Dear design office,

We build mass spectrometers and need a two-axis manipulator stage to position a sample in the evacuated chamber, 30 a year. It stands on the chamber's flat lid over a 20 mm port. We will drill the lid to your drawing.

It carries a 10 g sample in a 5 mm seat, 118 mm below the lid's outer face at mid-travel. We need 25 mm of lift at up to 3.3 mm/s. We also need at least 4.5 mm sideways at every height, crossed within 6 seconds. The sample may tilt by up to 2 degrees. Commanded steps must be 0.2 µm or finer, and a point must be found again within 10 µm from either side. Life is a million cycles on each axis.

The chamber runs at 10⁻⁶ mbar and is never baked; outside is ordinary laboratory air. If the power fails under vacuum, the sample must stay where it is, and we must be able to move it by hand. Running into an end stop at full drive force must do no harm. Samples are changed without unbolting the stage, and must go back facing the same way.

Under our lift-off hood there is room for 180 × 150 mm, cables included, and 210 mm of height. The lid's hinge allows 4 kg.

Our rack drives two-phase steppers at 24 V and 1.7 A, with 32 microsteps to a step, and gives 5 V for limit sensors. Its leads fit two nine-pin D-sub plugs and one 15-pin socket.

We can pay about 6,000 euros apiece. I understand you have the usual precision shop, with grinding, spark erosion, welding, sheet metal, turning, milling and printing, and suppliers for castings, mouldings, plating and electronics.

Kind regards,
Instrument purchasing

---

## What the vacuum does to a small stage

The sample weighs 0.1 N; the air pressure matters far more. A bellows of 42 mm outside and 20 mm inside has a mean diameter of 31 mm, so air pushes it in with π/4 × 31² × 0.101 = 76 N. I design for 90 N. At the top of the lift the drive also works against two preload springs (15 N), the moving parts (6 N) and the stretched bellows (4 N), about 115 N in all. I rate the lift at 150 N.

The worst case is a blocked sample with the motor at full torque, about 930 N at the screw.

## Getting sideways motion through a 20 mm port

The brief allows the sample to tilt, so it need not travel sideways on a straight guide.

| Choice | Option | Verdict |
|---|---|---|
| Sideways motion | Second linear slide | Shifts the bellows' end by 2.25 mm and needs another guided stage under the lift |
| | Swing about a line just above the lid | Chosen: at mid-lift the bellows' end shifts 32 × sin 1.25° = 0.7 mm |
| Pivot | Ball bearings | The balls rock over a fraction of a millimetre and never renew their grease film |
| | Flexures | Chosen: no play and no grease |
| Screw | Ball screw, 1 mm lead | 90 N turns it back with 14 N mm; to hold that safely it needs a brake |
| | Sliding screw, M6 × 0.5 | Chosen: it locks itself |
| Drives | Inside the chamber | Grease and motor heat in the vacuum |
| | In air, one bellows for both motions | Chosen; one bellows also serves the price |

The hinge line lies in the 2.5 mm gap between base plate and tilting plate and crosses the rod. The sample is 128 mm below it at mid-lift and 115.5 mm at the top. There ±1.25° gives 2 × 115.5 × sin 1.25° = 5.0 mm, the least at any height.

## A hinge that carries 930 N and bends a million times

Two flexures join the plates, one at the front and one behind the lift stage. Each has a level web 3 mm deep and an upright web 6.4 mm deep, both 0.3 mm thick. The upright web takes vertical load along its length; the level one takes sideways load.

- Rated bending, level web: 114,000 × 0.15 × 0.0218 / 3.2 = 117 MPa, against an endurance of about 450 MPa for titanium grade 5.
- Blocked sample: the front flexure takes 71% of 930 N, or 660 N. On 0.3 × 6.4 mm that is 344 MPa. Bending at the 1.7° stop adds 121 MPa. The yield is 830 MPa; pure titanium, at about 275 MPa, would set.

If the tilting plate runs 20 K warmer than the base, it grows 17×10⁻⁶ × 92 × 20 = 0.03 mm between the flexures. The rear flexure therefore hangs on four 0.6 mm blades that give along the hinge line, at an estimated 0.9 N/µm.

## Two drives from one set of parts

Both axes use the same bracket, motor, coupling, bearing pair and nut. Only the screws' length differs. This serves the price, as does running without encoders.

| | Lift | Swing |
|---|---|---|
| Rated load | 150 N | 3 N m, or 38 N at 78 mm |
| Screw torque, friction 0.12 | 150 × 2.84 × 0.167 = 71 N mm | 18 N mm |
| Motor holding torque | 440 N mm | 440 N mm |
| Screw speed at peak | 60 × 3.3 / 0.5 = 396 rpm | 82 rpm at 0.5°/s |
| Sensors trip / hard stops | ±13 / ±13.5 mm | ±1.47 / ±1.7° |

The thread's lead angle is 1.6° and its friction angle about 8°, so load cannot turn the screw.

Each nut is split. A 35 N wave spring pushes the halves apart and takes up the play. With the chamber vented, the compressed bellows can lift the slide with about 10 N, which the spring outweighs.

The lift runs on two size 7 rails with four carriages. The bellows pulls 43 mm in front of the screw, so 90 × 43 / 82.5 = 47 N falls on each pair of carriages, rated at 980 N apiece.

The swing screw moves a carrier on a short rail. A 0.3 mm spring-steel leaf ties the carrier to the base's arm; a ball joint there would add play. A hardened 5 mm pin stops the carrier, so a stall at the end of travel stays out of leaf and flexures.

## Keeping air out and getting samples in

The bellows works between 15.4 and 40.4 mm in the rated lift and is bought for 11 to 44 mm; with the swing, and at the hard stops, its worst fold works as at 11.8 to 43.5 mm. It is welded to two 316 rings. Without bake-out, three FKM O-rings can seal the remaining joints.

The rod hangs from a stem that is also its handle. Four screws release it. The 12 mm paddle passes the narrowest bore, 15 mm, and an off-pitch dowel lets the stem return one way only.

## Making thirty sets a year

Thirty a year pays for no casting pattern or mould. Most milled pockets get inside corners of 2.2, 3.2 or 5.5 mm, for cutters of 4, 6 and 10 mm.

| Pieces | Material | Process |
|---|---|---|
| Base plate, tilting plate | stainless 304 | milled, each plate's flexure seats in one set-up |
| Flexures | titanium grade 5 | milled, slits last |
| Stage body, column, brackets, slide, nut holder, carrier, vane, connector box | aluminium 6061 | milled |
| Lead screws | 42CrMo4 | turned from heat-treated bar |
| Nuts; nut spacers | phosphor bronze; brass | turned |
| Bellows rings, stem, rod; paddle | stainless 316 | turned; turned and milled |
| Bearing rings, sleeves | stainless 303 | turned |
| Handwheels | aluminium 6061 | turned, anodised |
| Leaf; its clamps and spacer | spring steel 301; stainless 304 | laser-cut |
| Box cover | aluminium 5052 | laser-cut, one bend |
| Connector board | FR4 | etched, soldered |

The mass limit decides for aluminium on top of the tilting plate: in steel the stage body alone, about 110 cm³, would gain 0.6 kg.

## Bought parts and leads

I buy the motors, couplings, bearings, rails, bellows, seals, springs, four fork light barriers and the D-subs. Six cables leave the connector box at the back, cross the hinge line in a slack bow of 15 mm radius, and are clipped behind the stage.

## Building and servicing it

The drives are built on the bench and fitted to stage body and column. Each nut is screwed down last, once it has found its screw's axis. The upper works are lowered over the bellows. The front flexure is screwed to the base first, then the rear one where it lies.

Pull dowels are drawn from the back, and either drive then winds out upward. The rear motor screws can be reached only that way.

## Check against the brief

| Target | Verdict |
|---|---|
| Lift 25 mm | Met: 25 mm, hard stops at ±13.5 |
| Sideways 4.5 mm at every height | Met: 5.0 mm at the top, more below |
| Tilt up to 2° | Met: 1.25° |
| 10 g; 5 mm seat; 118 mm below lid | Met: 117.8 mm |
| 3.3 mm/s; crossing in 6 s | Crossing takes 5 s at 0.5°/s; motor torque at 396 rpm to be tested |
| Steps of 0.2 µm | Met as commanded: 0.04 µm lift, 0.07 µm sideways at most |
| 10 µm from either side | To be tested; 20 K lengthens the aluminium below the lift's bearings by 23×10⁻⁶ × 53.5 × 20 = 0.025 mm, so the drift must first be worked out and cut, as by less current at rest |
| A million cycles | To be tested; flexure stress is low; nut, bellows and the lift springs' eyes decide. The lift nut slides 10⁶ × 100 × 17.8 mm = 1,780 km: its wear must be worked out before release, and may call for a ball screw with a brake |
| 10⁻⁶ mbar | To be tested with helium |
| Holds without power; moves by hand | Met: self-locking screws, a handwheel on each motor |
| End stops at full force | To be tested; the swing's pin bends at 930 × 3.5 / 12.3 = 265 MPa; one screw bearing takes the 930 N too, and its static rating must be checked |
| Sample change | Met: four screws, one orientation |
| 180 × 150 × 210 mm | Met for the stage: 161 × 127 × 184 mm, swing and the stage's own cables included; the rack's plugs have 173 mm above the box, but the buyer must say how their leads leave the hood |
| 4 kg | Estimated at 3 to 3.5 kg; to be weighed |
| Rack connections | Met in plugs and supply: two nine-pin plugs for 24 V and 1.7 A, one 15-pin socket for 5 V; the pin order is to be asked of the buyer |
| 20 mm port, lid drilled to drawing | Met in the model: 20 mm bore, four M4 bolts, two dowels; the lid's drawing is still to be issued |
| 6,000 euros | Not costed; bought parts and shop hours must be added up before release; one bellows, shared drive parts and no encoders or brakes serve it |

Weak spots that stay open:

- A sample blocked sideways bends the 8 mm rod at about 205 × 50 / 168 = 61 N, far below what the swing can push. The rod is quickly replaced, but if the buyer finds that anything in the chamber can block it, the swing's current must be limited.
- The flexures' seats must lie within ±0.02 mm, which needs extra measuring. With seats at their limits and a blocked sample, I estimate 650 MPa in the front webs, still to be tested.
- Without encoders, lost steps show only at the next homing; whether that will do is the buyer's to say.

design.py (build123d, millimetres) builds the pieces and their assembly, and ends with product, the parts list, where each made piece names the folder of its shop programs. Its other words: bodies: what moves as one, the first standing still; joins: how the copies of a body hold; joints: a tree, each at 0 in the pose drawn; stops: copies that meet at the end of a range; loops: pins that close a linkage; couples: gears, screws, belts and cables; springs: their two ends; cables: drawn only; order: each copy with the way it comes from, and how far; show: about six seconds of the product at work; stands: false if it is held, hung or bolted down; mounted: what a wall, door or bench holds; flexes: a piece that bends as the hinge; part_of: the larger machine; yearly: how many are made in a year; spec: the ratings, loads, sizes and flows of such a product; drives: what moves each axis; tools: tool points with their payload; tolerances: datums, sizes and fits that matter, by piece. Part 1 of 3:

FILE: design.py
"""Two-axis vacuum sample manipulator: a 25 mm lift stage on a plate that swings on titanium flexures."""
import math
from typing import NamedTuple

from build123d import *


# Places are measured from the hinge line where it crosses the rod: x to the right, y to the back, z up.
HINGE_HEIGHT = 144
STROKE, SWING_RATED = 25, 1.25  # the working ranges; the swing in degrees each way
SWING = 1.7  # to the hard stops
LEAD = 0.5  # both screws are M6 x 0.5

LEFT, RIGHT, FORTH, BACK, DOWN, UP = (-1, 0, 0), (1, 0, 0), (0, -1, 0), (0, 1, 0), (0, 0, -1), (0, 0, 1)
SIDES = (-1, 1)
PITCH = {2: 0.4, 2.5: 0.45, 3: 0.5, 4: 0.7}
CLEARANCE = {2: 2.4, 2.5: 2.9, 3: 3.4, 4: 4.5}  # ISO 273 medium
CAP_HEAD = {2: 3.8, 2.5: 4.5, 3: 5.5, 4: 7}  # ISO 4762
CAP_KEY = {2: 1.5, 2.5: 2, 3: 2.5, 4: 3}
BUTTON_D, BUTTON_H, BUTTON_RIM, BUTTON_FLAT, BUTTON_KEY = 5.7, 1.65, 0.25, 2.6, 2  # ISO 7380 M3
COUNTERBORE = {2: 4.4, 2.5: 5, 3: 6, 4: 7.6}
SUNK_HEAD = 2.24  # ISO 10642 head, in thread diameters
DOWEL_D, DOWEL_L, DOWEL_HOLE, PULL_DOWEL_D, TIGHT, SLIP = 3, 10, 6, 4, -0.02, 0.03
DOWEL_TIGHT = DOWEL_D + TIGHT
SLOT_PLAY = 0.5  # the second dowel of a pair stands in a slot, which takes the error of their pitch
DATUM_H, DATUM_PAD, DATUM_PAD_H = 1, (1.8, 3.5), 1.5  # reference edges that rails and carriages are pushed against
LEAD_IN = 0.3
R_SMALL, R_MID, R_LARGE = 2.2, 3.2, 5.5  # inside corners, for cutters of 4, 6 and 10

# Base plate and tilting plate
FRONT_Y, REAR_Y, CORNER = -36, 74, 3.5
BASE_TOP, BASE_T = -1.5, 7.5
BASE_RIGHT, BASE_NOSE_X = 29.5, -23
BASE_REAR = 83  # room for the rear bolts behind the tilting plate
LAND_H, LAND_Y = 1.2, 24  # only the seal's land and a foot under the rear bolts touch the chamber; box and cover stay this far off it
HOLLOW_HALF, HOLLOW_Y, HOLLOW_DEPTH = 20, (28, 57), 5  # lightens the base between the two
ARM_X, ARM_Y0, ARM_Y1 = -76, -10, 16
PLATE_LOW, PLATE_T, PLATE_HALF = 1, 9, 36
PLATE_TOP = PLATE_LOW + PLATE_T
WINDOW_X, WINDOW_Y, WINDOW_R = 24, 23.5, 4
WELL_HALF, WELL_Y = 12, 52.5  # the nut holder dips into this
PORT_D, FRONT_BOLT, REAR_BOLT = 20, (18.5, -18.5), (22.5, 78.5)  # chamber face: four M4, two dowels and an O-ring, for a flat wall with a 20 mm port
CHAMBER_DOWEL_X, CHAMBER_DOWEL_OUT, SEAL_STRETCH = 26, 4, 0.4  # the ring is stretched into its groove, and so stays there
RECESS_DEPTH = 2.5  # pilot of the lower ring
BASE_SEAL_D, BASE_SEAL_CORD, BASE_GROOVE_W, BASE_GROOVE_DEPTH = 24, 2, 2.7, 1.5  # ISO 3601 face groove
STOP_X, STOP_Y, STOP_L, STOP_TIP_D, STOP_FEELER = 27.5, 9, 16, 2.3, 0.15  # each stop screw is set on a feeler gauge at its hard stop, and locked by a nut
STOP_GAP = round((STOP_X + STOP_TIP_D / 2) * math.tan(math.radians(SWING)) + STOP_FEELER, 2)
STOP_NUT_AF, STOP_NUT_H = 5.5, 2.4  # ISO 4032 M3

# Flexures
FLEX_W, FLEX_H, FLEX_DEPTH, FLEX_CORNER, FLEX_PLAY = 31, 10, 12, 2.5, 0.1  # the chamfers clear the pockets' round corners
FLEX_SCREW_X, FLEX_GRIP, FLEX_COUNTERBORE = 10, (2.3, 1.6), 6.8
WEB, NOTCH_L, NOTCH_H, NOTCH_R = 0.3, 6, 3.3, (1.4, 1.8)  # the notches' corners, at the web and away from it, take a cutter of 2.5
UPRIGHT_NOTCH_L, UPRIGHT_NOTCH_H = 7, 2.9  # behind the level web stands an upright one
LEVEL_WEB_W, PARTING_W, PARTING_L = 3, 2.6, 7.6  # a slot with straight flanks parts the two
SLIT_W, SLIT_Z, SLIT_END = 0.8, 0.4, 1.2
REAR_FLEX_W, REAR_FLEX_TOP, REAR_SCREW_X, REAR_SLIT_W = 45, 7, 19, 1
BLADE_T, BLADE_X, BLADE_RELIEF = 0.6, (5, 16), 0.2  # four blades let it give along the hinge line
BLADE_ROOM, BLADE_ROOM_W = 0.5, 2 * BLADE_X[1] + 2  # between its feet, the tilting plate's wall stands back from blades and middle
REAR_FLOAT = 0.5  # play all round it in the base
FLEX_HEIGHT_BAND, FLEX_SEAT_BAND = 0.005, 0.02  # either way, on the flexures' ground heights and on their seats in the plates

# Drive units
SWING_X, LIFT_Y, MOTOR_Z = -46.5, 43, 107.5
MOTOR_W, MOTOR_L, MOTOR_EDGE, MOTOR_HOLES, PILOT_D, PILOT_H = 42, 48, 1, 31, 22, 2  # NEMA 17
SHAFT_D, SHAFT_FRONT, SHAFT_REAR, SHAFT_FLAT = 5, 12, 13, 0.5
SOCKET_X, SOCKET_Z = -12, 36  # on the motor's back
WHEEL_D, WHEEL_T, HUB_D, HUB_H, WHEEL_GAP, HUB_SCREW_Z = 37, 9.5, 13, 6.5, 0.5, 3.3
WHEEL_ANGLES = (-115, -25)  # lift, swing
BRACKET_H, TOP_T, BRACKET_CHAMFER = 45.5, 11, 3
UPRIGHT_Y0, UPRIGHT_Y1, SIGHT_HALF = -1, 12, 12.5
BLOCK_FRONT, BLOCK_TOP, BLOCK_CHAMFER = -11.5, -28, 3.5
BRACKET_SCREW_X, BRACKET_SCREW_Z, BRACKET_DOWEL_Z = 16.5, (-20.5, -40.5), -30.5
COVER_HOLE_X, COVER_HOLE_Z = 11.5, -4.2
BEARING_D, BEARING_OD, BEARING_W, BEARING_INNER, BEARING_OUTER, BEARING_EDGE = 6, 15, 5, 8.9, 12.2, 0.2  # 719/6
LIP_T, LIP_D = 1.5, 12.5
RING_D, RING_PITCH, RING_THREAD_L, RING_H, RING_BORE, RING_PIN_R, RING_PIN_D = 18, 1, 4, 6, 9.5, 6.5, 1.6
SLEEVE_D, SLEEVE_L, LOCK_NUT_AF, LOCK_NUT_H = 8, 6.2, 10, 3
COLLAR_H, RELIEF_D, RELIEF_W, JOURNAL_L, NECK_L, STUB_L = 2, 5.2, 1.3, 14.5, 19.5, 8
LIFT_SCREW_L, SWING_SCREW_L, CENTRE_D = 50.5, 29.5, 2  # below the bearings
COUPLING_D, COUPLING_L, COUPLING_LOW, COUPLING_SCREW, COUPLING_SLITS = 16, 20, -24.3, 3.3, (7, 10, 13)
NUT_D, NUT_LOW_H, NUT_SPACER_H, NUT_UP_H = 20, 6, 4.2, 4.5
NUT_GAP, NUT_SPRING_OD, NUT_SPRING_ID, NUT_SPRING_PLAY = 0.3, 10, 7, 0.4  # the upper half floats on a wave spring, 0.2 to 0.4 above the spacer
NUT_BOSS_D, NUT_BOSS_L, NUT_SCREW_R, NUT_GRIP, SCREW_WAY_D = 8.4, 3.5, 7, 5.5, 7
NUT_FLOAT = 0.3  # each way on its seat: the nut finds its screw's axis, and is then screwed down
SEAT_Z, SCREW_TOP, SCREW_FLAT_Z = LIP_T - BRACKET_H, NECK_L + STUB_L, NECK_L + 1

# Stage body and guides
RAIL_X, RAIL_SEAT_Y, RAIL_LOW, RAIL_L, RAIL_TOP_HOLE, RAIL_PITCH = 32.3, 35, 10.5, 134, 139, 15
RAIL_W, RAIL_H, RAIL_WAIST, RAIL_SINK, RAIL_SINK_D = 7, 4.8, 5.8, 2.3, 4.2  # miniature profile rail, size 7
GUIDE_H, CARRIAGE_GAP, CARRIAGE_W, CARRIAGE_L, CARRIAGE_STEEL, CARRIAGE_HOLES = 8, 1.5, 17, 23.5, 14.5, (12, 8)
CARRIAGE_Z = (35.5, 118)
BODY_H, BODY_SIDE, BODY_DEPTH, BODY_BEVEL = 135, 11.5, 27, 30
CHANNEL_HALF, NOTCH_Z = 21.5, 95.5
HATCH_HALF, HATCH_Z = 12, (22, 40)  # for greasing the screw
LEDGE_Y, LEDGE_TOP = 43, 19
BODY_SCREWS, BODY_DOWEL = ((27, 42), (23.5, 57)), (28, 49.5)

# Slide
SLIDE_Y, SLIDE_LOW, SLIDE_H, SLIDE_HALF, SLIDE_T, SLIDE_CHAMFER = 22.5, 23.5, 106.5, 41, 4.5, 1.5
CUTOUT_Z, PAD_HALF, PAD_H = 83, 38, 0.3
SKIRT_X, SKIRT_Z, SKIRT_T, BOSS_D = 36.3, (48.5, 105), 9.5, 8
ACCESS_D, ACCESS_Z, PEEP_D, PEEP_X, PEEP_Z = 10, (31.5, 73), 7, 15.5, 58
SPARE_Z = 71
HOLDER_TOP, HOLDER_H, HOLDER_HALF, HOLDER_REAR, CHEEK_T, CHEEK_H = 30.5, 17.5, 10.5, 8, 5.5, 8.5
HOLDER_SCREW_X, HOLDER_SCREW_Z = 6, (27.5, 35.5)
VANE_T, VANE_Y, VANE_Z = 1.5, (24.5, 40.5), (64, 92)
VANE_SCREW_X, VANE_SCREW_Z = 38.4, (61, 94.5)
VANE_FOOT_T, VANE_EAR, VANE_PLAY = 2, 2.5, 0.2  # the foot lies behind the slide
FLAG_T, FLAG_FRONT, FLAG_PAST = 1, 37, 1.2  # only this flag behind the blade reaches past the beams
LIFT_TRIP = STROKE / 2 + 0.5  # where the beams go dark, each way
LIFT_STOPS = (PLATE_TOP - SLIDE_LOW, MOTOR_Z - TOP_T - CUTOUT_Z)  # the slide lands on the tilting plate and under the drive bracket

# Light barriers
FORK_Y, FORK_Z, SWING_FORK_Y, SWING_FORK_Z = 41.5, (56, 105), 21, (23, 47)
FORK_H, FORK_W, FORK_NOSE, FORK_TAIL, FORK_SLOT, FORK_THROAT = 10.5, 6, 6.5, 9, (2.7, 7), 2
BEAM_W, BEAM_H = 1, 0.5  # the beam lies midway between the two screws
FORK_HOLES, FORK_EAR_T, FORK_EAR_W, LUG_R, LUG_D = 14.5, 1.2, 5, 1.7, 0.8
FORK_SLOT_W, FORK_SET = 2.2, 0.75  # the slots in its ears let each barrier be set this far either way
WASHER_D, WASHER_T = 5, 0.3  # ISO 7089 M2, captive on the barriers' screws
SWING_TRIP = 2  # the carrier's travel at which the beams go dark, each way

# Swing column, carrier and leaf link
COLUMN_X0, COLUMN_X1, COLUMN_REAR, COLUMN_TOP = -68, -44, 30, 90
WEB_X, WEB_T, WING_T, WING_CHAMFER = -33, 3, 8, 4
RIB_X0, RIB_X1, RIB_FRONT, RIB_TOP, RIB_CHAMFER = -65, -57, -2.5, 61.5, 3
COLUMN_SCREWS, COLUMN_DOWELS = ((-58, 17), (-49, 25)), ((-48, 15.5), (-58, 26.5))
SWING_RAIL_Y, SWING_RAIL_LOW, SWING_RAIL_L, SWING_RAIL_HOLES, SWING_CARRIAGE_Z = 3, 9.7, 52, (21, 36, 51), (24, 47.6)
CARRIER_X0, CARRIER_X1, CARRIER_Y0, CARRIER_Y1, CARRIER_LOW, CARRIER_TOP, CHEEK_Y = -79.5, -37.5, -12, 13, 11, 59.5, -7
SHOULDER_Z, GUSSET_X, GUSSET_Z, HEEL_X = 49, -54.5, 17.5, -72
SEAT_X0, SEAT_Y1, SEAT_LOW, SEAT_TOP, SEAT_CHAMFER = -56.5, 10, 23.5, 43, 4.5
CARRIER_SPARES = ((-54.5, 44.5), (-69.5, 29))
FIN_T, FIN_L, FIN_Z = 1.2, SWING_FORK_Y + FLAG_PAST - CARRIER_Y1, (SWING_FORK_Z[0] + SWING_TRIP, SWING_FORK_Z[1] - SWING_TRIP)
FIN_END, FIN_NOTCH_Y = 3, 18.5  # between its ends the fin is notched, so that a key reaches the barriers' inner screws
LEAF_X, LEAF_T, LEAF_W, LEAF_SCREW_Z, LEAF_SCREW_Y, CLAMP_H, CLAMP_T = -78, 0.3, 18, (-4, 13.7), 5, 7, 3
LEAF_STEP_Z = 17.5  # the carrier's step stays clear of leaf and clamp
LEAF_DOWEL_D, LEAF_DOWEL_L, LEAF_DOWEL_IN = 2, 8, 4.7  # a dowel at each end fixes the leaf's length, and so the plate's angle at the hard stops
PIN_X, PIN_Z, PIN_D, PIN_L, PIN_IN, SLOT_W, SLOT_DEPTH = -51, 32, 5, 16, 11, 5.4, 3.5  # the carrier's hard stop keeps a stall off the flexures
LEAF_MID_X = LEAF_X - LEAF_T / 2
PUSH = round(-LEAF_MID_X * math.sin(math.radians(SWING)), 2)

# Preload springs
SPRING_D, SPRING_WIRE, SPRING_SPAN, SPRING_EYE = 7.5, 0.7, 50.5, 3
LIFT_SPRING_X, LIFT_SPRING_Z, SWING_SPRING_X, SWING_SPRING_Z = 17, 14.5, (-58, -49), -5
ANCHOR_L, ANCHOR_IN, ANCHOR_OUT, ANCHOR_NECK, ANCHOR_GROOVE = 14, 6.5, 5.5, 2, 1.2  # DIN 1469

# Bellows, flange bracket, stem and rod
SHELF_LOW, SHELF_T, SHELF_HALF, SHELF_CHAMFER = 39.5, 10, 22.5, 3
EAR_X0, EAR_X1, EAR_Y, EAR_H, EAR_DROP, EAR_R, EAR_CHAMFER, WALL_Y = 18, 25, 17, 19.5, 6, 1, 2, 20
EAR_SCREW_X, EAR_SCREW_Z = 22, (36.5, 54.3)
SHELF_DOWEL_X, KEY_WAY_D, KEY_SINK_D = 8, 3.8, 6
END_RING_D, END_RING_T, END_SCREW_R, END_SCREW_ANGLE = 44.5, 7, 19.5, 30
THROAT_D, THROAT_BORE, THROAT_PROUD = 27, 20, 0.3  # the throat stands proud of the bracket, so that the stem lands on it alone
STEM_SEAL_CORD, STEM_GROOVE_D, STEM_GROOVE_DEPTH = 1.5, 24.2, 1.15
BELLOWS_OD, BELLOWS_ID, BELLOWS_FOLDS, BELLOWS_T, BELLOWS_END_T = 42, 20, 30, 0.15, 0.8
CUFF_BORE, CUFF_PLAY = 15, 0.05  # each collar's cuff is centred in a weld lip as thin as itself
FLANGE_D, FLANGE_T, FLANGE_SCREW_R = 39, 6, 16
STEM_D, STEM_H, STEM_NECK_D, STEM_NECK_Z, STEM_NECK_R, STEM_CONE_H, STEM_CROWN_D = 14, 81, 12.6, (63.5, 67), 0.5, 2.3, 6
CLOCK_R, CLOCK_ANGLE, CLOCK_OUT, CLOCK_PLAY = 16.5, 300, 3, 0.2  # a dowel under the flange lets the stem go back one way only
SPIGOT_L, ROD_IN, ROD_SCREW_Z, ROD_FLAT, ROD_FLAT_L, ROD_POCKET = 10, 16, -6, 0.5, 18, 2.5
ROD_D, ROD_END_Z, TENON_D, TENON_L, TENON_PLAY = 8, -115, 4, 7, 0.03
PADDLE_D, PADDLE_L, PADDLE_CONE, PADDLE_ROUND, PADDLE_T, SAMPLE_D, SAMPLE_Z, VENT_D = 12, 29, 2, 4, 6, 5, -128, 2

# Connector box
BOX_X0, BOX_X1, BOX_Y0, BOX_Y1, BOX_TOP = 39.5, 77, -27.5, 65, 27
BOX_STEP_X, BOX_STEP_Y, BOX_STEP_Z, FOOT_R = 46, 19, 8, 2
BOX_WALL, BOX_END, BOX_ROOF, BOX_LIP = 2.5, 6.5, 1.2, 3
BOX_SCREW_Y, BOX_DOWEL_Y, BOX_SCREW_Z, BOX_DOWEL_PLAY = (-12, 8), (-22, 52), -5, 0.3
COVER_T = COVER_R = 1
COVER_SCREW_Y, COVER_SCREW_Z, COVER_GAP = (-23.5, 61), 7, 0.2
GROMMET_AT, GROMMET_D, GROMMET_BORE, GROMMET_RIM, GROMMET_RIM_T = (61, 0), 12, 9, 15, 1.5
LAY_IN_W = 4  # a gap under the grommet, through which a cable goes in with its plug on
TIE_D, TIE_T, TIE_W, TIE_HEAD = 7.6, 1, 2.5, (5, 4.7, 3.6)  # the harness pulls against this
TIE_Y = BOX_Y1 - BOX_END - GROMMET_RIM_T - TIE_HEAD[1] / 2
POST_AF, POST_H, POST_THREAD = 4.75, 5.5, 5  # with the roof, they hold mated flanges 6.7 apart
DSUB_PITCH, DSUB_ROWS, DSUB_FLANGE_W, DSUB_DROP, DSUB_PLAY, DSUB_COLLAR_T = 2.77, 2.84, 12.5, 6, 0.5, 0.4  # IEC 60807
DSUB = {9: dict(posts=25, flange=30.8, shell=(17.9, 9.3), rise=6, plug=(17.9, 9.3)),  # the cut-out clears the plug's shell, which goes over the socket's
        15: dict(posts=33.3, flange=39.1, shell=(24.7, 7.9), rise=6.2, plug=(26.2, 9.3))}
DSUB_AT = {"swing": (52, -5.3, 9), "lift": (68.5, 40, 9), "sensors": (68.5, -1.1, 15)}
BOARD_AT, BOARD_T, BOARD_GAP, BOARD_RIGHT, BOARD_Y = (60, 20), 1.6, 1, 74, (-16, 53)
HEADER = {"XH": dict(pitch=2.5, size=(12.4, 5.8, 7), drill=0.95), "PH": dict(pitch=2, size=(9.9, 4.5, 6), drill=0.75)}  # JST
HEADER_X, MOTOR_HEADER_Y, FORK_HEADER_Y, PLUG_OUT, PLUG_GRIP = 59.5, (40.5, 7.5), (33, 27, 21, 15), 3, 0.02
CLIP_D, CLIP_AT, LEAD_CLIP_D, LEAD_CLIP_Z, CLIP_T, CLIP_W, CLIP_LEG = 8, (0, 47), 3, 84, 1.2, 10, 8
MOTOR_CABLE_D, FORK_CABLE_D = 3, 2

# Where the pieces' own origins lie
BASE_AT, PLATE_AT = (0, 0, BASE_TOP), (0, 0, PLATE_LOW)
BASE_H = BASE_T + LAND_H
CHAMBER_Z = BASE_TOP - BASE_H
BODY_AT, COLUMN_AT = (0, RAIL_SEAT_Y, PLATE_TOP), (SWING_X, UPRIGHT_Y1, PLATE_TOP)
SLIDE_AT, SHELF_AT = (0, SLIDE_Y, SLIDE_LOW), (0, 0, SHELF_LOW)
HOLDER_AT, CARRIER_AT = (0, LIFT_Y, HOLDER_TOP), (SWING_X, 0, SEAT_TOP)
BOX_AT = (BASE_RIGHT, BOX_Y0, BASE_TOP - BASE_T)
THROAT_H = SHELF_T + THROAT_PROUD
STEM_AT, PADDLE_AT = (0, 0, SHELF_LOW + THROAT_H), (0, 0, ROD_END_Z)
LOWER_RING_AT = (0, 0, BASE_TOP - RECESS_DEPTH)
DRIVES_AT = ((0, LIFT_Y, MOTOR_Z), (SWING_X, 0, MOTOR_Z))  # lift, swing
BELLOWS_LOW = BASE_TOP - RECESS_DEPTH + END_RING_T + BELLOWS_END_T
BELLOWS_L = SHELF_LOW - END_RING_T - BELLOWS_END_T - BELLOWS_LOW
ROD_L = SHELF_LOW + THROAT_H - SPIGOT_L + ROD_IN - ROD_END_Z
BODY_REAR = RAIL_SEAT_Y + BODY_DEPTH
CHANNEL_Y = LIFT_Y + UPRIGHT_Y1
WALL_X = RIB_X0 - GUIDE_H  # the carrier's face on its carriages
BOARD_Z = BOX_TOP - BOX_ROOF - DSUB_DROP


class Holes(NamedTuple):
    """A pattern of like holes: their mouths, the way they are drilled, and their sizes."""
    name: str
    mouths: list
    way: tuple
    d: float
    depth: float
    through: bool = False
    thread: float = 0
    thread_depth: float = 0
    reamed: bool = False
    bore_d: float = 0
    bore_depth: float = 0
    sink_d: float = 0
    slotted: bool = False  # the second hole of a pair is lengthened toward the first


def local(origin, *points):
    return [tuple(round(v - o, 3) for v, o in zip(point, origin)) for point in points]


def table(origin, *patterns):
    """The hole table of a piece, moved to its own origin."""
    return {h.name: h._replace(mouths=local(origin, *h.mouths)) for h in patterns}


def tapped(name, mouths, way, m, depth, through=False):
    core_depth = depth if through else round(depth + 1.5 * PITCH[m] + 0.1, 1)
    return Holes(name, mouths, way, m - PITCH[m], core_depth, through, m, depth)


def counterbored(name, mouths, way, m, depth, bore_depth):
    return Holes(name, mouths, way, CLEARANCE[m], depth, True, bore_d=COUNTERBORE[m], bore_depth=bore_depth)


def countersunk(name, mouths, way, m, depth):
    return Holes(name, mouths, way, CLEARANCE[m], depth, True, sink_d=round(SUNK_HEAD * m, 2))


def reamed(name, mouths, way, d, depth, through=False):
    return Holes(name, mouths, way, d, depth, through, reamed=True)


def hole_and_slot(name, mouths, way, pin_d, depth, through=False):
    """What a pair of dowels slides into."""
    return Holes(name, mouths, way, pin_d + SLIP, depth, through, reamed=True, slotted=True)


def on_circle(r, angles, z):
    return [(r * math.cos(math.radians(a)), r * math.sin(math.radians(a)), z) for a in angles]


def facing(point, way):
    """The place at a point whose -z runs the given way."""
    return Plane(origin=point, z_dir=-Vector(way)).location


def drill(holes):
    """Cuts a hole table into the part that is being built."""
    top = (Align.CENTER, Align.CENTER, Align.MAX)
    for h in holes.values():
        with Locations(*[facing(mouth, h.way) for mouth in h.mouths]):
            for d, depth in ((h.d, h.depth), (h.thread, h.thread_depth), (h.bore_d, h.bore_depth)):
                if d:
                    Cylinder(d / 2, depth, align=top, mode=Mode.SUBTRACT)
            if h.sink_d:
                Cone(h.d / 2, h.sink_d / 2, (h.sink_d - h.d) / 2, align=top, mode=Mode.SUBTRACT)
        if h.slotted:
            first, second = map(Vector, h.mouths)
            with BuildSketch(Plane(origin=second, x_dir=second - first, z_dir=h.way)) as slot:
                SlotCenterToCenter(2 * SLOT_PLAY, h.d)
            extrude(slot.sketch, amount=h.depth, mode=Mode.SUBTRACT)


def outline(*corners, origin=(0, 0), mode=Mode.ADD):
    """Adds a polygon to the open sketch; a corner (u, v, r) is rounded."""
    spots = [Vector(c[0] - origin[0], c[1] - origin[1]) for c in corners]
    face = Face(Wire.make_polygon(spots))
    for corner, spot in zip(corners, spots):
        if len(corner) == 3:
            face = face.fillet_2d(corner[2], [face.vertices().sort_by_distance(spot)[0]])
    add(face, mode=mode)


def both_sides(*corners):
    """The corners of a right half, followed by those of the left half."""
    return [*corners, *[(-c[0], *c[1:]) for c in reversed(corners)]]


def block(origin, x, y, z, mode=Mode.ADD):
    with Locations(*local(origin, (min(x), min(y), min(z)))):
        Box(max(x) - min(x), max(y) - min(y), max(z) - min(z), align=Align.MIN, mode=mode)


def disc(d, z0, z1, mode=Mode.ADD):
    with Locations((0, 0, (z0 + z1) / 2)):
        Cylinder(d / 2, abs(z1 - z0), mode=mode)


def lead_in(d, z, way=-1, size=LEAD_IN):
    """The chamfer at the mouth of a bore that runs from z the given way."""
    with Locations(facing((0, 0, z), (0, 0, way))):
        Cone(d / 2, d / 2 + size, size, align=(Align.CENTER, Align.CENTER, Align.MAX), mode=Mode.SUBTRACT)


def upright(y):
    """The sketch plane (x, z) at y; it extrudes toward the front."""
    return Plane.XZ.offset(-y)


def flat_xz(origin):
    return origin[0], origin[2]


def turned(*profile):
    """A half section from corners (diameter, z), to revolve about z."""
    with BuildSketch(Plane.XZ) as section:
        outline(*[(d / 2, z) for d, z in profile])
    return section.sketch


def carriage_holes(across, z):
    return [(across + a * CARRIAGE_HOLES[0] / 2, z + b * CARRIAGE_HOLES[1] / 2) for a in SIDES for b in SIDES]


FRONT_FLEX_SCREWS = [(s * FLEX_SCREW_X, FRONT_Y + FLEX_DEPTH / 2) for s in SIDES]
REAR_FLEX_SCREWS = [(s * REAR_SCREW_X, REAR_Y - FLEX_DEPTH / 2) for s in SIDES]
BODY_FEET = [(s * x, y) for x, y in BODY_SCREWS for s in SIDES]
BODY_PINS = [(s * BODY_DOWEL[0], BODY_DOWEL[1]) for s in SIDES]
BRACKET_SCREWS = [(s * BRACKET_SCREW_X, z) for z in BRACKET_SCREW_Z for s in SIDES]
RAIL_HOLES = [RAIL_TOP_HOLE - k * RAIL_PITCH for k in range(int((RAIL_TOP_HOLE - RAIL_LOW) // RAIL_PITCH) + 1)]
EAR_SCREWS = [(s * EAR_SCREW_X, z) for z in EAR_SCREW_Z for s in SIDES]
HOLDER_SCREWS = [(s * HOLDER_SCREW_X, z) for z in HOLDER_SCREW_Z for s in SIDES]
SQUARE_ANGLES = (0, 90, 180, 270)
END_ANGLES = [base + s * END_SCREW_ANGLE for base in (0, 180) for s in SIDES]
NUT_ANGLES = (0, 120, 240)
NUT_TURNS = (270, 180)  # lift, swing
ORIGIN = (0, 0, 0)


def flexure_pocket(width, mouth, end):
    """Open at the plate's edge; the flexure is pushed against its end."""
    half = (width + FLEX_PLAY) / 2
    outline(*both_sides((half, mouth), (half, end, R_SMALL)))


def flexure_screws(name, places, face, way, seat, grip):
    """Plain clearance holes under flat-bearing heads, so that tightening pulls a flexure nowhere."""
    depth = abs(seat - face)
    return counterbored(name, [(x, y, face) for x, y in places], way, 3, depth, round(depth - grip, 2))._replace(bore_d=FLEX_COUNTERBORE)


RECESS_D = END_RING_D + 0.1
CHAMBER_GROOVE_D = BASE_SEAL_D + SEAL_STRETCH
BASE_HOLES = table(
    BASE_AT,
    Holes("chamber bolts", [(s * x, y, BASE_TOP) for x, y in (FRONT_BOLT, REAR_BOLT) for s in SIDES], DOWN, CLEARANCE[4], BASE_H, True),
    reamed("chamber dowels", [(s * CHAMBER_DOWEL_X, 0, CHAMBER_Z) for s in SIDES], UP, DOWEL_TIGHT, BASE_H, True),
    counterbored("ring screws", on_circle(END_SCREW_R, SQUARE_ANGLES, CHAMBER_Z), UP, 3, BASE_H - RECESS_DEPTH, 3.2 + LAND_H),
    flexure_screws("flexure screws", FRONT_FLEX_SCREWS + REAR_FLEX_SCREWS, BASE_TOP - BASE_T, UP, -FLEX_H / 2, FLEX_GRIP[0]),
    tapped("leaf screws", [(ARM_X, s * LEAF_SCREW_Y, LEAF_SCREW_Z[0]) for s in SIDES], RIGHT, 2.5, 5),
    reamed("leaf dowel", [(ARM_X, 0, LEAF_SCREW_Z[0])], RIGHT, LEAF_DOWEL_D + TIGHT, DOWEL_HOLE),
    tapped("box screws", [(BASE_RIGHT, y, BOX_SCREW_Z) for y in BOX_SCREW_Y], LEFT, 3, 4.5),
    reamed("box dowels", [(BASE_RIGHT, y, BOX_SCREW_Z) for y in BOX_DOWEL_Y], LEFT, DOWEL_TIGHT, DOWEL_HOLE),
    Holes("anchors", [(x, COLUMN_REAR, SWING_SPRING_Z) for x in SWING_SPRING_X], FORTH, DOWEL_D, ANCHOR_IN),
)


def make_base_plate():
    with BuildPart() as base:
        with BuildSketch():
            outline((BASE_NOSE_X, FRONT_Y), (BASE_RIGHT - CORNER, FRONT_Y), (BASE_RIGHT, FRONT_Y + CORNER), (BASE_RIGHT, BASE_REAR - CORNER),
                    (BASE_RIGHT - CORNER, BASE_REAR), (CORNER - BASE_RIGHT, BASE_REAR), (-PLATE_HALF, BASE_REAR - PLATE_HALF + BASE_RIGHT - CORNER), (-PLATE_HALF, COLUMN_REAR, R_LARGE),
                    (ARM_X + COLUMN_REAR - ARM_Y1, COLUMN_REAR), (ARM_X, ARM_Y1), (ARM_X, ARM_Y0))
        extrude(amount=-BASE_T)
        with BuildSketch(Plane.XY.offset(-BASE_T)):
            Rectangle(2 * BASE_RIGHT, 2 * LAND_Y)
            outline(*both_sides((BASE_RIGHT, REAR_Y), (BASE_RIGHT, BASE_REAR - CORNER), (BASE_RIGHT - CORNER, BASE_REAR)))
        extrude(amount=-LAND_H)
        with BuildSketch(Plane.XY.offset(-BASE_T)):
            outline(*both_sides(*[(HOLLOW_HALF, y, R_LARGE) for y in HOLLOW_Y]))
        extrude(amount=HOLLOW_DEPTH, mode=Mode.SUBTRACT)
        with BuildSketch():
            flexure_pocket(FLEX_W, FRONT_Y, FRONT_Y + FLEX_DEPTH)
            with Locations((0, REAR_Y - FLEX_DEPTH / 2)):
                RectangleRounded(REAR_FLEX_W + 2 * REAR_FLOAT, FLEX_DEPTH + 2 * REAR_FLOAT, R_SMALL)
        extrude(amount=-FLEX_H / 2 - BASE_TOP, mode=Mode.SUBTRACT)
        disc(RECESS_D, 0, -RECESS_DEPTH, Mode.SUBTRACT)
        lead_in(RECESS_D, 0)
        for d, z, way in ((BASE_SEAL_D, -RECESS_DEPTH, -1), (CHAMBER_GROOVE_D, -BASE_H, 1)):
            with BuildSketch(Plane.XY.offset(z)):
                Circle(d / 2 + BASE_GROOVE_W)
                Circle(d / 2, mode=Mode.SUBTRACT)
            extrude(amount=way * BASE_GROOVE_DEPTH, mode=Mode.SUBTRACT)
        disc(PORT_D, 0, -BASE_H, Mode.SUBTRACT)
        drill(BASE_HOLES)
    return base.part


PLATE_HOLES = table(
    PLATE_AT,
    flexure_screws("front flexure screws", FRONT_FLEX_SCREWS, PLATE_TOP, DOWN, FLEX_H / 2, FLEX_GRIP[1]),
    flexure_screws("rear flexure screws", REAR_FLEX_SCREWS, PLATE_TOP, DOWN, REAR_FLEX_TOP, FLEX_GRIP[1]),
    counterbored("foot screws", [(x, y, PLATE_LOW) for x, y in [*BODY_FEET, *COLUMN_SCREWS]], UP, 4, PLATE_T, 4.4),
    hole_and_slot("body dowels", [(x, y, PLATE_TOP) for x, y in BODY_PINS], DOWN, DOWEL_D, PLATE_T, True),
    hole_and_slot("column dowels", [(x, y, PLATE_TOP) for x, y in COLUMN_DOWELS], DOWN, DOWEL_D, PLATE_T, True),
    tapped("stop screws", [(s * STOP_X, STOP_Y, PLATE_TOP) for s in SIDES], DOWN, 3, PLATE_T, True),
)


def make_tilting_plate():
    with BuildPart() as plate:
        with BuildSketch():
            outline((CORNER - PLATE_HALF, FRONT_Y), (PLATE_HALF - CORNER, FRONT_Y), (PLATE_HALF, FRONT_Y + CORNER), (PLATE_HALF, REAR_Y - CORNER),
                    (PLATE_HALF - CORNER, REAR_Y), (CORNER - PLATE_HALF, REAR_Y), (-PLATE_HALF, REAR_Y - CORNER), (-PLATE_HALF, COLUMN_REAR, R_LARGE),
                    (COLUMN_X0, COLUMN_REAR), (COLUMN_X0, UPRIGHT_Y1), (-PLATE_HALF, UPRIGHT_Y1, R_LARGE), (-PLATE_HALF, FRONT_Y + CORNER))
            outline(*both_sides((WINDOW_X, -WINDOW_Y, WINDOW_R), (WINDOW_X, WINDOW_Y, WINDOW_R), (WELL_HALF, WINDOW_Y), (WELL_HALF, WELL_Y, WINDOW_R)), mode=Mode.SUBTRACT)
        extrude(amount=PLATE_T)
        with BuildSketch():
            flexure_pocket(FLEX_W, FRONT_Y, FRONT_Y + FLEX_DEPTH)
        extrude(amount=FLEX_H / 2 - PLATE_LOW, mode=Mode.SUBTRACT)
        with BuildSketch():
            flexure_pocket(REAR_FLEX_W, REAR_Y, REAR_Y - FLEX_DEPTH)
            with Locations((0, REAR_Y - FLEX_DEPTH / 2 - BLADE_ROOM)):
                RectangleRounded(BLADE_ROOM_W, FLEX_DEPTH, R_SMALL)
        extrude(amount=REAR_FLEX_TOP - PLATE_LOW, mode=Mode.SUBTRACT)
        drill(PLATE_HOLES)
    return plate.part


PARTING_Y = LEVEL_WEB_W + PARTING_W / 2
FLEXURE_HOLES, REAR_FLEXURE_HOLES = (
    table(ORIGIN, tapped("screws", [(s * x, FLEX_DEPTH / 2, top) for s in SIDES], DOWN, 3, top + FLEX_H / 2, True))
    for x, top in ((FLEX_SCREW_X, FLEX_H / 2), (REAR_SCREW_X, REAR_FLEX_TOP)))


def level_notches():
    """The two notches, one above the other, that leave the level web between them."""
    with BuildSketch() as notches:
        outline(*both_sides((NOTCH_L / 2, WEB / 2, NOTCH_R[0]), (NOTCH_L / 2, WEB / 2 + NOTCH_H, NOTCH_R[1])))
        mirror(about=Plane.XZ)
    return notches.sketch


def upright_notches():
    with BuildSketch() as notches:
        with GridLocations(WEB + UPRIGHT_NOTCH_H, 1, 2, 1):
            RectangleRounded(UPRIGHT_NOTCH_H, UPRIGHT_NOTCH_L, NOTCH_R[0])
    return notches.sketch


def parting_slot():
    with BuildSketch() as slot:
        with Locations((0, PARTING_Y)):
            SlotOverall(PARTING_L, PARTING_W)
    return slot.sketch


def blade_window(side):
    """It leaves a blade at the front face and one at the back."""
    with BuildSketch() as window:
        with Locations((side * sum(BLADE_X) / 2, FLEX_DEPTH / 2)):
            RectangleRounded(BLADE_X[1] - BLADE_X[0], FLEX_DEPTH - 2 * BLADE_T, R_SMALL)
    return window.sketch


def crossed_webs(width, top, slit_w):
    """A block with a hinge of two crossed webs. The upright one carries vacuum, weight and thrust along its length, the level one
    what pushes sideways, so that neither is bent by anything but the swing."""
    level, standing, parting = level_notches(), upright_notches(), parting_slot()
    with BuildPart() as hinge:
        block(ORIGIN, (-width / 2, width / 2), (0, FLEX_DEPTH), (-FLEX_H / 2, top))
        extrude(parting, amount=FLEX_H, both=True, mode=Mode.SUBTRACT)
        for notches, y0, y1 in ((level, 0, PARTING_Y), (standing, PARTING_Y, FLEX_DEPTH)):
            with BuildSketch(upright(y1)):
                add(notches)
            extrude(amount=y1 - y0, mode=Mode.SUBTRACT)
        for s in SIDES:
            block(ORIGIN, (s * SLIT_END, s * width), (0, FLEX_DEPTH), (-s * SLIT_Z, -s * (SLIT_Z + slit_w)), Mode.SUBTRACT)
    return hinge.part


def corner_edges(part, width):
    return part.edges().filter_by(Axis.Z).filter_by(lambda e: math.isclose(abs(e.center().X), width / 2))


def make_flexure():
    """The front one alone places the tilting plate along the hinge line. Its slits close at 3 degrees, before the webs yield."""
    hinge = crossed_webs(FLEX_W, FLEX_H / 2, SLIT_W)
    with BuildPart() as flexure:
        add(hinge)
        chamfer(corner_edges(flexure, FLEX_W).group_by(Axis.Y)[-1], FLEX_CORNER)
        drill(FLEXURE_HOLES)
    return flexure.part


def make_rear_flexure():
    """The same hinge, hung from two feet by four blades: stiff across the hinge line, 0.9 N a micron along it, so that it follows
    the warm tilting plate. Only the feet touch that plate."""
    hinge, windows = crossed_webs(REAR_FLEX_W, REAR_FLEX_TOP, REAR_SLIT_W), [blade_window(s) for s in SIDES]
    with BuildPart() as flexure:
        add(hinge)
        chamfer(corner_edges(flexure, REAR_FLEX_W), FLEX_CORNER)
        for s, window in zip(SIDES, windows):
            with BuildSketch(Plane.XY.offset(-s * (SLIT_Z + REAR_SLIT_W / 2))):
                add(window)
            extrude(amount=FLEX_H, mode=Mode.SUBTRACT)
        block(ORIGIN, (-BLADE_X[1], BLADE_X[1]), (0, FLEX_DEPTH), (REAR_FLEX_TOP - BLADE_RELIEF, REAR_FLEX_TOP), Mode.SUBTRACT)
        drill(REAR_FLEXURE_HOLES)
    return flexure.part


BODY_HOLES = table(
    BODY_AT,
    tapped("rail screws", [(s * RAIL_X, RAIL_SEAT_Y, z) for s in SIDES for z in RAIL_HOLES], BACK, 2, 4.1),
    tapped("bracket screws", [(x, CHANNEL_Y, MOTOR_Z + z) for x, z in BRACKET_SCREWS], BACK, 3, BODY_REAR - CHANNEL_Y, True),
    reamed("bracket dowels", [(s * BRACKET_SCREW_X, CHANNEL_Y, MOTOR_Z + BRACKET_DOWEL_Z) for s in SIDES], BACK, PULL_DOWEL_D + TIGHT, BODY_REAR - CHANNEL_Y, True),
    Holes("anchors", [(s * LIFT_SPRING_X, LEDGE_Y, LIFT_SPRING_Z) for s in SIDES], BACK, DOWEL_D, ANCHOR_IN),
    tapped("clip screw", [(CLIP_AT[0] + CLIP_D / 2 + CLIP_LEG, BODY_REAR, CLIP_AT[1])], FORTH, 4, BODY_REAR - CHANNEL_Y, True),
    tapped("foot screws", [(x, y, PLATE_TOP) for x, y in BODY_FEET], UP, 4, 9),
    reamed("foot dowels", [(x, y, PLATE_TOP) for x, y in BODY_PINS], UP, DOWEL_TIGHT, DOWEL_HOLE),
    tapped("barrier screws", [(PLATE_HALF, FORK_Y, z + s * FORK_HOLES / 2) for z in FORK_Z for s in SIDES], LEFT, 2, 4.5),
)


def make_stage_body():
    back_half = PLATE_HALF - (BODY_DEPTH - BODY_SIDE) * math.tan(math.radians(BODY_BEVEL))
    top, shift = PLATE_TOP + BODY_H, flat_xz(BODY_AT)
    with BuildPart() as body:
        with BuildSketch():
            outline(*both_sides((PLATE_HALF, 0), (PLATE_HALF, BODY_SIDE), (back_half, BODY_DEPTH)))
        extrude(amount=BODY_H)
        with BuildSketch(upright(LEDGE_Y - RAIL_SEAT_Y)):
            outline(*both_sides((CHANNEL_HALF, PLATE_TOP), (CHANNEL_HALF, top)), origin=shift)
        extrude(amount=BODY_DEPTH, mode=Mode.SUBTRACT)
        with BuildSketch(upright(CHANNEL_Y - RAIL_SEAT_Y)):
            outline(*both_sides((WELL_HALF, PLATE_TOP), (WELL_HALF, LEDGE_TOP), (CHANNEL_HALF, LEDGE_TOP, R_LARGE), (CHANNEL_HALF, top)), origin=shift)
        extrude(amount=BODY_DEPTH, mode=Mode.SUBTRACT)
        with BuildSketch(upright(BODY_DEPTH)):
            outline(*both_sides((CHANNEL_HALF, NOTCH_Z, R_LARGE), (CHANNEL_HALF, top)), origin=shift)
            outline(*both_sides(*[(HATCH_HALF, z, R_LARGE) for z in HATCH_Z]), origin=shift)
        extrude(amount=BODY_DEPTH, mode=Mode.SUBTRACT)
        for s in SIDES:  # the rails' reference edges
            block(BODY_AT, (s * CHANNEL_HALF, s * (RAIL_X - RAIL_W / 2)), (RAIL_SEAT_Y - DATUM_H, RAIL_SEAT_Y), (PLATE_TOP, top))
        drill(BODY_HOLES)
    return body.part


COLUMN_HOLES = table(
    COLUMN_AT,
    tapped("bracket screws, left", [(SWING_X - BRACKET_SCREW_X, UPRIGHT_Y1, MOTOR_Z + z) for z in BRACKET_SCREW_Z], BACK, 3, 8),
    tapped("bracket screws, right", [(SWING_X + BRACKET_SCREW_X, UPRIGHT_Y1, MOTOR_Z + z) for z in BRACKET_SCREW_Z], BACK, 3, WING_T, True),
    reamed("bracket dowel, left", [(SWING_X - BRACKET_SCREW_X, UPRIGHT_Y1, MOTOR_Z + BRACKET_DOWEL_Z)], BACK, PULL_DOWEL_D + TIGHT, COLUMN_REAR - UPRIGHT_Y1, True),
    reamed("bracket dowel, right", [(SWING_X + BRACKET_SCREW_X, UPRIGHT_Y1, MOTOR_Z + BRACKET_DOWEL_Z)], BACK, PULL_DOWEL_D + TIGHT, WING_T, True),
    reamed("stop pin", [(PIN_X, UPRIGHT_Y1, PIN_Z)], BACK, PIN_D + TIGHT, COLUMN_REAR - UPRIGHT_Y1, True),
    Holes("anchors", [(x, COLUMN_REAR, SWING_SPRING_Z + SPRING_SPAN) for x in SWING_SPRING_X], FORTH, DOWEL_D, ANCHOR_IN),
    tapped("clip screw", [(SWING_X + SOCKET_X + LEAD_CLIP_D / 2 + CLIP_LEG, COLUMN_REAR, LEAD_CLIP_Z)], FORTH, 4, 7),
    tapped("foot screws", [(x, y, PLATE_TOP) for x, y in COLUMN_SCREWS], UP, 4, 9),
    reamed("foot dowels", [(x, y, PLATE_TOP) for x, y in COLUMN_DOWELS], UP, DOWEL_TIGHT, DOWEL_HOLE),
    tapped("rail screws", [(RIB_X0, SWING_RAIL_Y, z) for z in SWING_RAIL_HOLES], RIGHT, 2, 4.5),
    tapped("barrier screws", [(COLUMN_X0, SWING_FORK_Y, z + s * FORK_HOLES / 2) for z in SWING_FORK_Z for s in SIDES], RIGHT, 2, 4.5),
)
WING_X, WING_LOW = SWING_X + MOTOR_W / 2, MOTOR_Z - BRACKET_H
RAIL_DATUM_Y, CARRIAGE_DATUM_Y = SWING_RAIL_Y + RAIL_W / 2, SWING_RAIL_Y - CARRIAGE_W / 2


def make_swing_column():
    with BuildPart() as column:
        block(COLUMN_AT, (COLUMN_X0, COLUMN_X1), (UPRIGHT_Y1, COLUMN_REAR), (PLATE_TOP, COLUMN_TOP))
        with BuildSketch(upright(WEB_T)):
            outline((COLUMN_X1, PLATE_TOP), (WEB_X, PLATE_TOP), (WEB_X, WING_LOW, R_LARGE), (WING_X, WING_LOW), (WING_X, COLUMN_TOP), (COLUMN_X1, COLUMN_TOP), origin=flat_xz(COLUMN_AT))
        extrude(amount=WEB_T)
        with BuildSketch(upright(WING_T)):
            outline((COLUMN_X1, WING_LOW - R_LARGE - 1), (COLUMN_X1, WING_LOW, R_LARGE), (WING_X, WING_LOW), (WING_X, COLUMN_TOP), (COLUMN_X0, COLUMN_TOP), (COLUMN_X0, WING_LOW - R_LARGE - 1), origin=flat_xz(COLUMN_AT))
        extrude(amount=WING_T)
        chamfer(column.edges().filter_by(Axis.Z).group_by(Axis.X)[-1].sort_by(Axis.Y)[-1], WING_CHAMFER)
        with BuildSketch():
            outline((RIB_X0, UPRIGHT_Y1), (RIB_X0, RIB_FRONT), (RIB_X1 - RIB_CHAMFER, RIB_FRONT), (RIB_X1, RIB_FRONT + RIB_CHAMFER), (RIB_X1, UPRIGHT_Y1), origin=COLUMN_AT)
        extrude(amount=RIB_TOP - PLATE_TOP)
        block(COLUMN_AT, (RIB_X0 - DATUM_H, RIB_X0), (RAIL_DATUM_Y, UPRIGHT_Y1), (PLATE_TOP, RIB_TOP))  # the rail's reference edge
        drill(COLUMN_HOLES)
    return column.part


HALF = MOTOR_W / 2
MOTOR_SCREWS = [(a * MOTOR_HOLES / 2, b * MOTOR_HOLES / 2) for a in SIDES for b in SIDES]

BRACKET_HOLES = table(
    ORIGIN,
    counterbored("mounting screws", [(x, UPRIGHT_Y0, z) for x, z in BRACKET_SCREWS], BACK, 3, UPRIGHT_Y1 - UPRIGHT_Y0, 3.2),
    hole_and_slot("dowels", [(s * BRACKET_SCREW_X, UPRIGHT_Y1, BRACKET_DOWEL_Z) for s in SIDES], FORTH, PULL_DOWEL_D, DOWEL_HOLE),
    Holes("key way", [(0, HALF, COUPLING_LOW + COUPLING_L - COUPLING_SCREW)], FORTH, CLEARANCE[3], HALF - COUPLING_D / 2, True),  # to the coupling's upper screw
    counterbored("motor screws", [(x, y, -TOP_T) for x, y in MOTOR_SCREWS], UP, 3, TOP_T, 4.5),
    tapped("cover holes, front", [(s * COVER_HOLE_X, -HALF, COVER_HOLE_Z) for s in SIDES], BACK, 2.5, 3),
    tapped("cover holes, right", [(HALF, s * COVER_HOLE_X, COVER_HOLE_Z) for s in SIDES], LEFT, 2.5, 3),
)
PILOT_BORE = PILOT_D + 0.05
RING_LOW = SEAT_Z + 2 * BEARING_W
THREAD_LOW = RING_LOW  # the tap's lead ends here, 2.6 pitches below the ring's last full turn
CORE_LOW = THREAD_LOW - 1.5 * RING_PITCH


def make_drive_bracket():
    c = BRACKET_CHAMFER
    with BuildPart() as bracket:
        block(ORIGIN, (-HALF, HALF), (-HALF, HALF), (-TOP_T, 0))
        chamfer(bracket.edges().filter_by(Axis.Z), c)
        with BuildSketch(upright(HALF)):
            for s in SIDES:
                outline((s * HALF, c - TOP_T), (s * HALF, -TOP_T), (s * (HALF - c), -TOP_T))
        extrude(amount=MOTOR_W, mode=Mode.SUBTRACT)
        with BuildSketch(upright(UPRIGHT_Y1)):
            outline(*both_sides((HALF, -BRACKET_H), (HALF, 0)))
            outline(*both_sides((SIGHT_HALF, BLOCK_TOP, R_MID), (SIGHT_HALF, -TOP_T, R_MID)), mode=Mode.SUBTRACT)
        extrude(amount=UPRIGHT_Y1 - UPRIGHT_Y0)
        with BuildSketch(Plane.XY.offset(-BRACKET_H)):
            outline(*both_sides((SIGHT_HALF - BLOCK_CHAMFER, BLOCK_FRONT), (SIGHT_HALF, BLOCK_FRONT + BLOCK_CHAMFER), (SIGHT_HALF, UPRIGHT_Y0)))
        extrude(amount=BRACKET_H + BLOCK_TOP)
        disc(PILOT_BORE, 0, -TOP_T - R_MID, Mode.SUBTRACT)
        lead_in(PILOT_BORE, 0)
        disc(RING_D, BLOCK_TOP, THREAD_LOW, Mode.SUBTRACT)
        disc(RING_D - RING_PITCH, BLOCK_TOP, CORE_LOW, Mode.SUBTRACT)
        disc(BEARING_OD, BLOCK_TOP, SEAT_Z, Mode.SUBTRACT)
        lead_in(BEARING_OD, CORE_LOW)
        disc(LIP_D, SEAT_Z, -BRACKET_H, Mode.SUBTRACT)
        drill(BRACKET_HOLES)
    return bracket.part


SLIDE_BACK, VANE_SEAT_Y = SLIDE_Y + SLIDE_T, SLIDE_Y + SKIRT_T - VANE_FOOT_T
VANE_FOOT_Z = (VANE_SCREW_Z[0] - VANE_EAR, VANE_SCREW_Z[1] + VANE_EAR)
SLIDE_HOLES = table(
    SLIDE_AT,
    Holes("access holes", [(s * BRACKET_SCREW_X, SLIDE_Y + SKIRT_T, z) for s in SIDES for z in ACCESS_Z], FORTH, ACCESS_D, SKIRT_T, True),
    Holes("peep holes", [(s * PEEP_X, SLIDE_Y + SKIRT_T, PEEP_Z) for s in SIDES], FORTH, PEEP_D, SKIRT_T, True),
    Holes("anchors", [(s * LIFT_SPRING_X, SLIDE_Y + SKIRT_T, LIFT_SPRING_Z + SPRING_SPAN) for s in SIDES], FORTH, DOWEL_D, ANCHOR_IN),
    counterbored("carriage screws", [(x, SLIDE_Y, z) for s in SIDES for at in CARRIAGE_Z for x, z in carriage_holes(s * RAIL_X, at)], BACK, 2, SLIDE_T, 2.5),
    countersunk("holder screws", [(x, SLIDE_Y, z) for x, z in HOLDER_SCREWS], BACK, 3, SLIDE_T),
    tapped("bracket screws", [(x, SLIDE_Y, z) for x, z in EAR_SCREWS], BACK, 3, SLIDE_T, True),
    hole_and_slot("bracket dowels", [(s * SHELF_DOWEL_X, SLIDE_Y, SHELF_LOW + SHELF_T / 2) for s in SIDES], BACK, DOWEL_D, SLIDE_T, True),
    tapped("spare holes, upper", [(s * RAIL_X, SLIDE_Y, CARRIAGE_Z[1]) for s in SIDES], BACK, 4, SLIDE_T, True),
    tapped("spare holes, lower", [(s * RAIL_X, SLIDE_Y, SPARE_Z) for s in SIDES], BACK, 3, SLIDE_T, True),
    tapped("vane screws", [(VANE_SCREW_X, VANE_SEAT_Y, z) for z in VANE_SCREW_Z], FORTH, 2, VANE_SEAT_Y - SLIDE_Y, True),
)


def make_slide():
    top, shift = SLIDE_LOW + SLIDE_H, flat_xz(SLIDE_AT)
    with BuildPart() as slide:
        with BuildSketch(upright(SLIDE_T)):
            outline(*both_sides((SLIDE_HALF, SLIDE_LOW), (SLIDE_HALF, top), (CHANNEL_HALF, top), (CHANNEL_HALF, CUTOUT_Z, R_MID)), origin=shift)
        extrude(amount=SLIDE_T - PAD_H)
        chamfer(slide.edges().filter_by(Axis.Z).filter_by(lambda e: e.length > SLIDE_H - 1).group_by(Axis.Y)[0], SLIDE_CHAMFER)
        block(SLIDE_AT, (-PAD_HALF, PAD_HALF), (SLIDE_Y, SLIDE_Y + PAD_H), (SLIDE_LOW, CUTOUT_Z))
        for s in SIDES:
            block(SLIDE_AT, (s * SKIRT_X, s * SLIDE_HALF), (SLIDE_BACK, SLIDE_Y + SKIRT_T), SKIRT_Z)
        block(SLIDE_AT, (SKIRT_X, SLIDE_HALF), (VANE_SEAT_Y, SLIDE_Y + SKIRT_T), (VANE_FOOT_Z[0] - VANE_PLAY, VANE_FOOT_Z[1] + VANE_PLAY), Mode.SUBTRACT)
        with BuildSketch(upright(SKIRT_T)):
            with Locations(*[(x, z) for x, _, z in SLIDE_HOLES["anchors"].mouths]):
                Circle(BOSS_D / 2)
        extrude(amount=SKIRT_T - SLIDE_T)
        for s, z in zip(SIDES, CARRIAGE_Z):  # reference pads for the right rail's carriages
            side, end = RAIL_X - CARRIAGE_W / 2, z + s * CARRIAGE_STEEL / 2
            block(SLIDE_AT, (side - DATUM_PAD[0], side), (SLIDE_BACK, SLIDE_BACK + DATUM_PAD_H), (end - s * DATUM_PAD[1], end))
        drill(SLIDE_HOLES)
    return slide.part


NUT_SEAT_D = NUT_BOSS_D + 2 * NUT_FLOAT


def nut_seat_holes(height, turn):
    """What holds a nut on a seat whose top is z = 0."""
    screws = counterbored("nut screws", on_circle(NUT_SCREW_R, [turn + a for a in NUT_ANGLES], -height), UP, 2, height, height - NUT_GRIP)
    return Holes("screw way", [ORIGIN], DOWN, SCREW_WAY_D, height, True, bore_d=NUT_SEAT_D, bore_depth=NUT_BOSS_L + 0.5), screws._replace(d=2 + 2 * NUT_FLOAT)


HOLDER_HOLES = table(ORIGIN, *nut_seat_holes(HOLDER_H, NUT_TURNS[0])) | table(
    HOLDER_AT,
    tapped("slide screws, lower", [(x, SLIDE_BACK, z) for x, z in HOLDER_SCREWS[:2]], BACK, 3, 6.5),
    tapped("slide screws, upper", [(x, SLIDE_BACK, z) for x, z in HOLDER_SCREWS[2:]], BACK, 3, CHEEK_T, True),
)


def make_nut_holder():
    front = SLIDE_BACK - LIFT_Y
    with BuildPart() as holder:
        with BuildSketch():
            outline(*both_sides((HOLDER_HALF, front), (HOLDER_HALF, HOLDER_REAR, WINDOW_R)))
        extrude(amount=-HOLDER_H)
        block(ORIGIN, (-HOLDER_HALF, HOLDER_HALF), (front, front + CHEEK_T), (0, CHEEK_H))
        drill(HOLDER_HOLES)
        lead_in(NUT_SEAT_D, 0)
    return holder.part


CARRIER_HOLES = table(ORIGIN, *nut_seat_holes(SEAT_TOP - SEAT_LOW, NUT_TURNS[1])) | table(
    CARRIER_AT,
    counterbored("carriage screws", [(CARRIER_X0, y, z) for at in SWING_CARRIAGE_Z for y, z in carriage_holes(SWING_RAIL_Y, at)], RIGHT, 2, WALL_X - CARRIER_X0, 2.5),
    tapped("leaf screws", [(LEAF_X, s * LEAF_SCREW_Y, LEAF_SCREW_Z[1]) for s in SIDES], RIGHT, 2.5, WALL_X - LEAF_X, True),
    reamed("leaf dowel", [(LEAF_X, 0, LEAF_SCREW_Z[1])], RIGHT, LEAF_DOWEL_D + TIGHT, WALL_X - LEAF_X, True),
    Holes("oil holes", [(x, CARRIER_Y0, z) for x, z in CARRIER_SPARES], BACK, 3, CHEEK_Y - CARRIER_Y0, True),
)
NUT_ROOM_D = NUT_D + 1


def make_swing_carrier():
    wall = [(WALL_X, CARRIER_TOP), (CARRIER_X0, CARRIER_TOP), (CARRIER_X0, LEAF_STEP_Z), (LEAF_X, LEAF_STEP_Z), (LEAF_X, CARRIER_LOW)]
    with BuildPart() as carrier:
        with BuildSketch(upright(CARRIAGE_DATUM_Y)):
            outline(*wall, (HEEL_X, CARRIER_LOW), (GUSSET_X, GUSSET_Z), (GUSSET_X, SEAT_LOW), (CARRIER_X1, SEAT_LOW), (CARRIER_X1, SHOULDER_Z), origin=flat_xz(CARRIER_AT))
        extrude(amount=CARRIAGE_DATUM_Y - CARRIER_Y0)
        block(CARRIER_AT, (WALL_X + DATUM_H, CARRIER_X1), (CHEEK_Y, CARRIAGE_DATUM_Y), (CARRIER_LOW, CARRIER_TOP), Mode.SUBTRACT)  # leaves the carriages' reference edge
        with BuildSketch(upright(CARRIER_Y1)):
            outline(*wall, (WALL_X, CARRIER_LOW), origin=flat_xz(CARRIER_AT))
        extrude(amount=CARRIER_Y1 - CHEEK_Y)
        with BuildSketch():
            outline((SEAT_X0, CHEEK_Y), (CARRIER_X1, CHEEK_Y), (CARRIER_X1, SEAT_Y1 - SEAT_CHAMFER), (CARRIER_X1 - SEAT_CHAMFER, SEAT_Y1), (SEAT_X0, SEAT_Y1), origin=CARRIER_AT)
        extrude(amount=SEAT_LOW - SEAT_TOP)
        block(CARRIER_AT, (WALL_X - FIN_T, WALL_X), (CARRIER_Y1, CARRIER_Y1 + FIN_L), FIN_Z)
        block(CARRIER_AT, (WALL_X - FIN_T, WALL_X), (FIN_NOTCH_Y, CARRIER_Y1 + FIN_L), (FIN_Z[0] + FIN_END, FIN_Z[1] - FIN_END), Mode.SUBTRACT)
        disc(NUT_ROOM_D, 0, CARRIER_TOP - SEAT_TOP, Mode.SUBTRACT)
        with BuildSketch(upright(SEAT_Y1)):
            with Locations((PIN_X - SWING_X, PIN_Z - SEAT_TOP)):
                SlotOverall(2 * PUSH + PIN_D, SLOT_W, rotation=90)
        extrude(amount=SLOT_DEPTH, mode=Mode.SUBTRACT)
        drill(CARRIER_HOLES)
        lead_in(NUT_SEAT_D, 0)
    return carrier.part
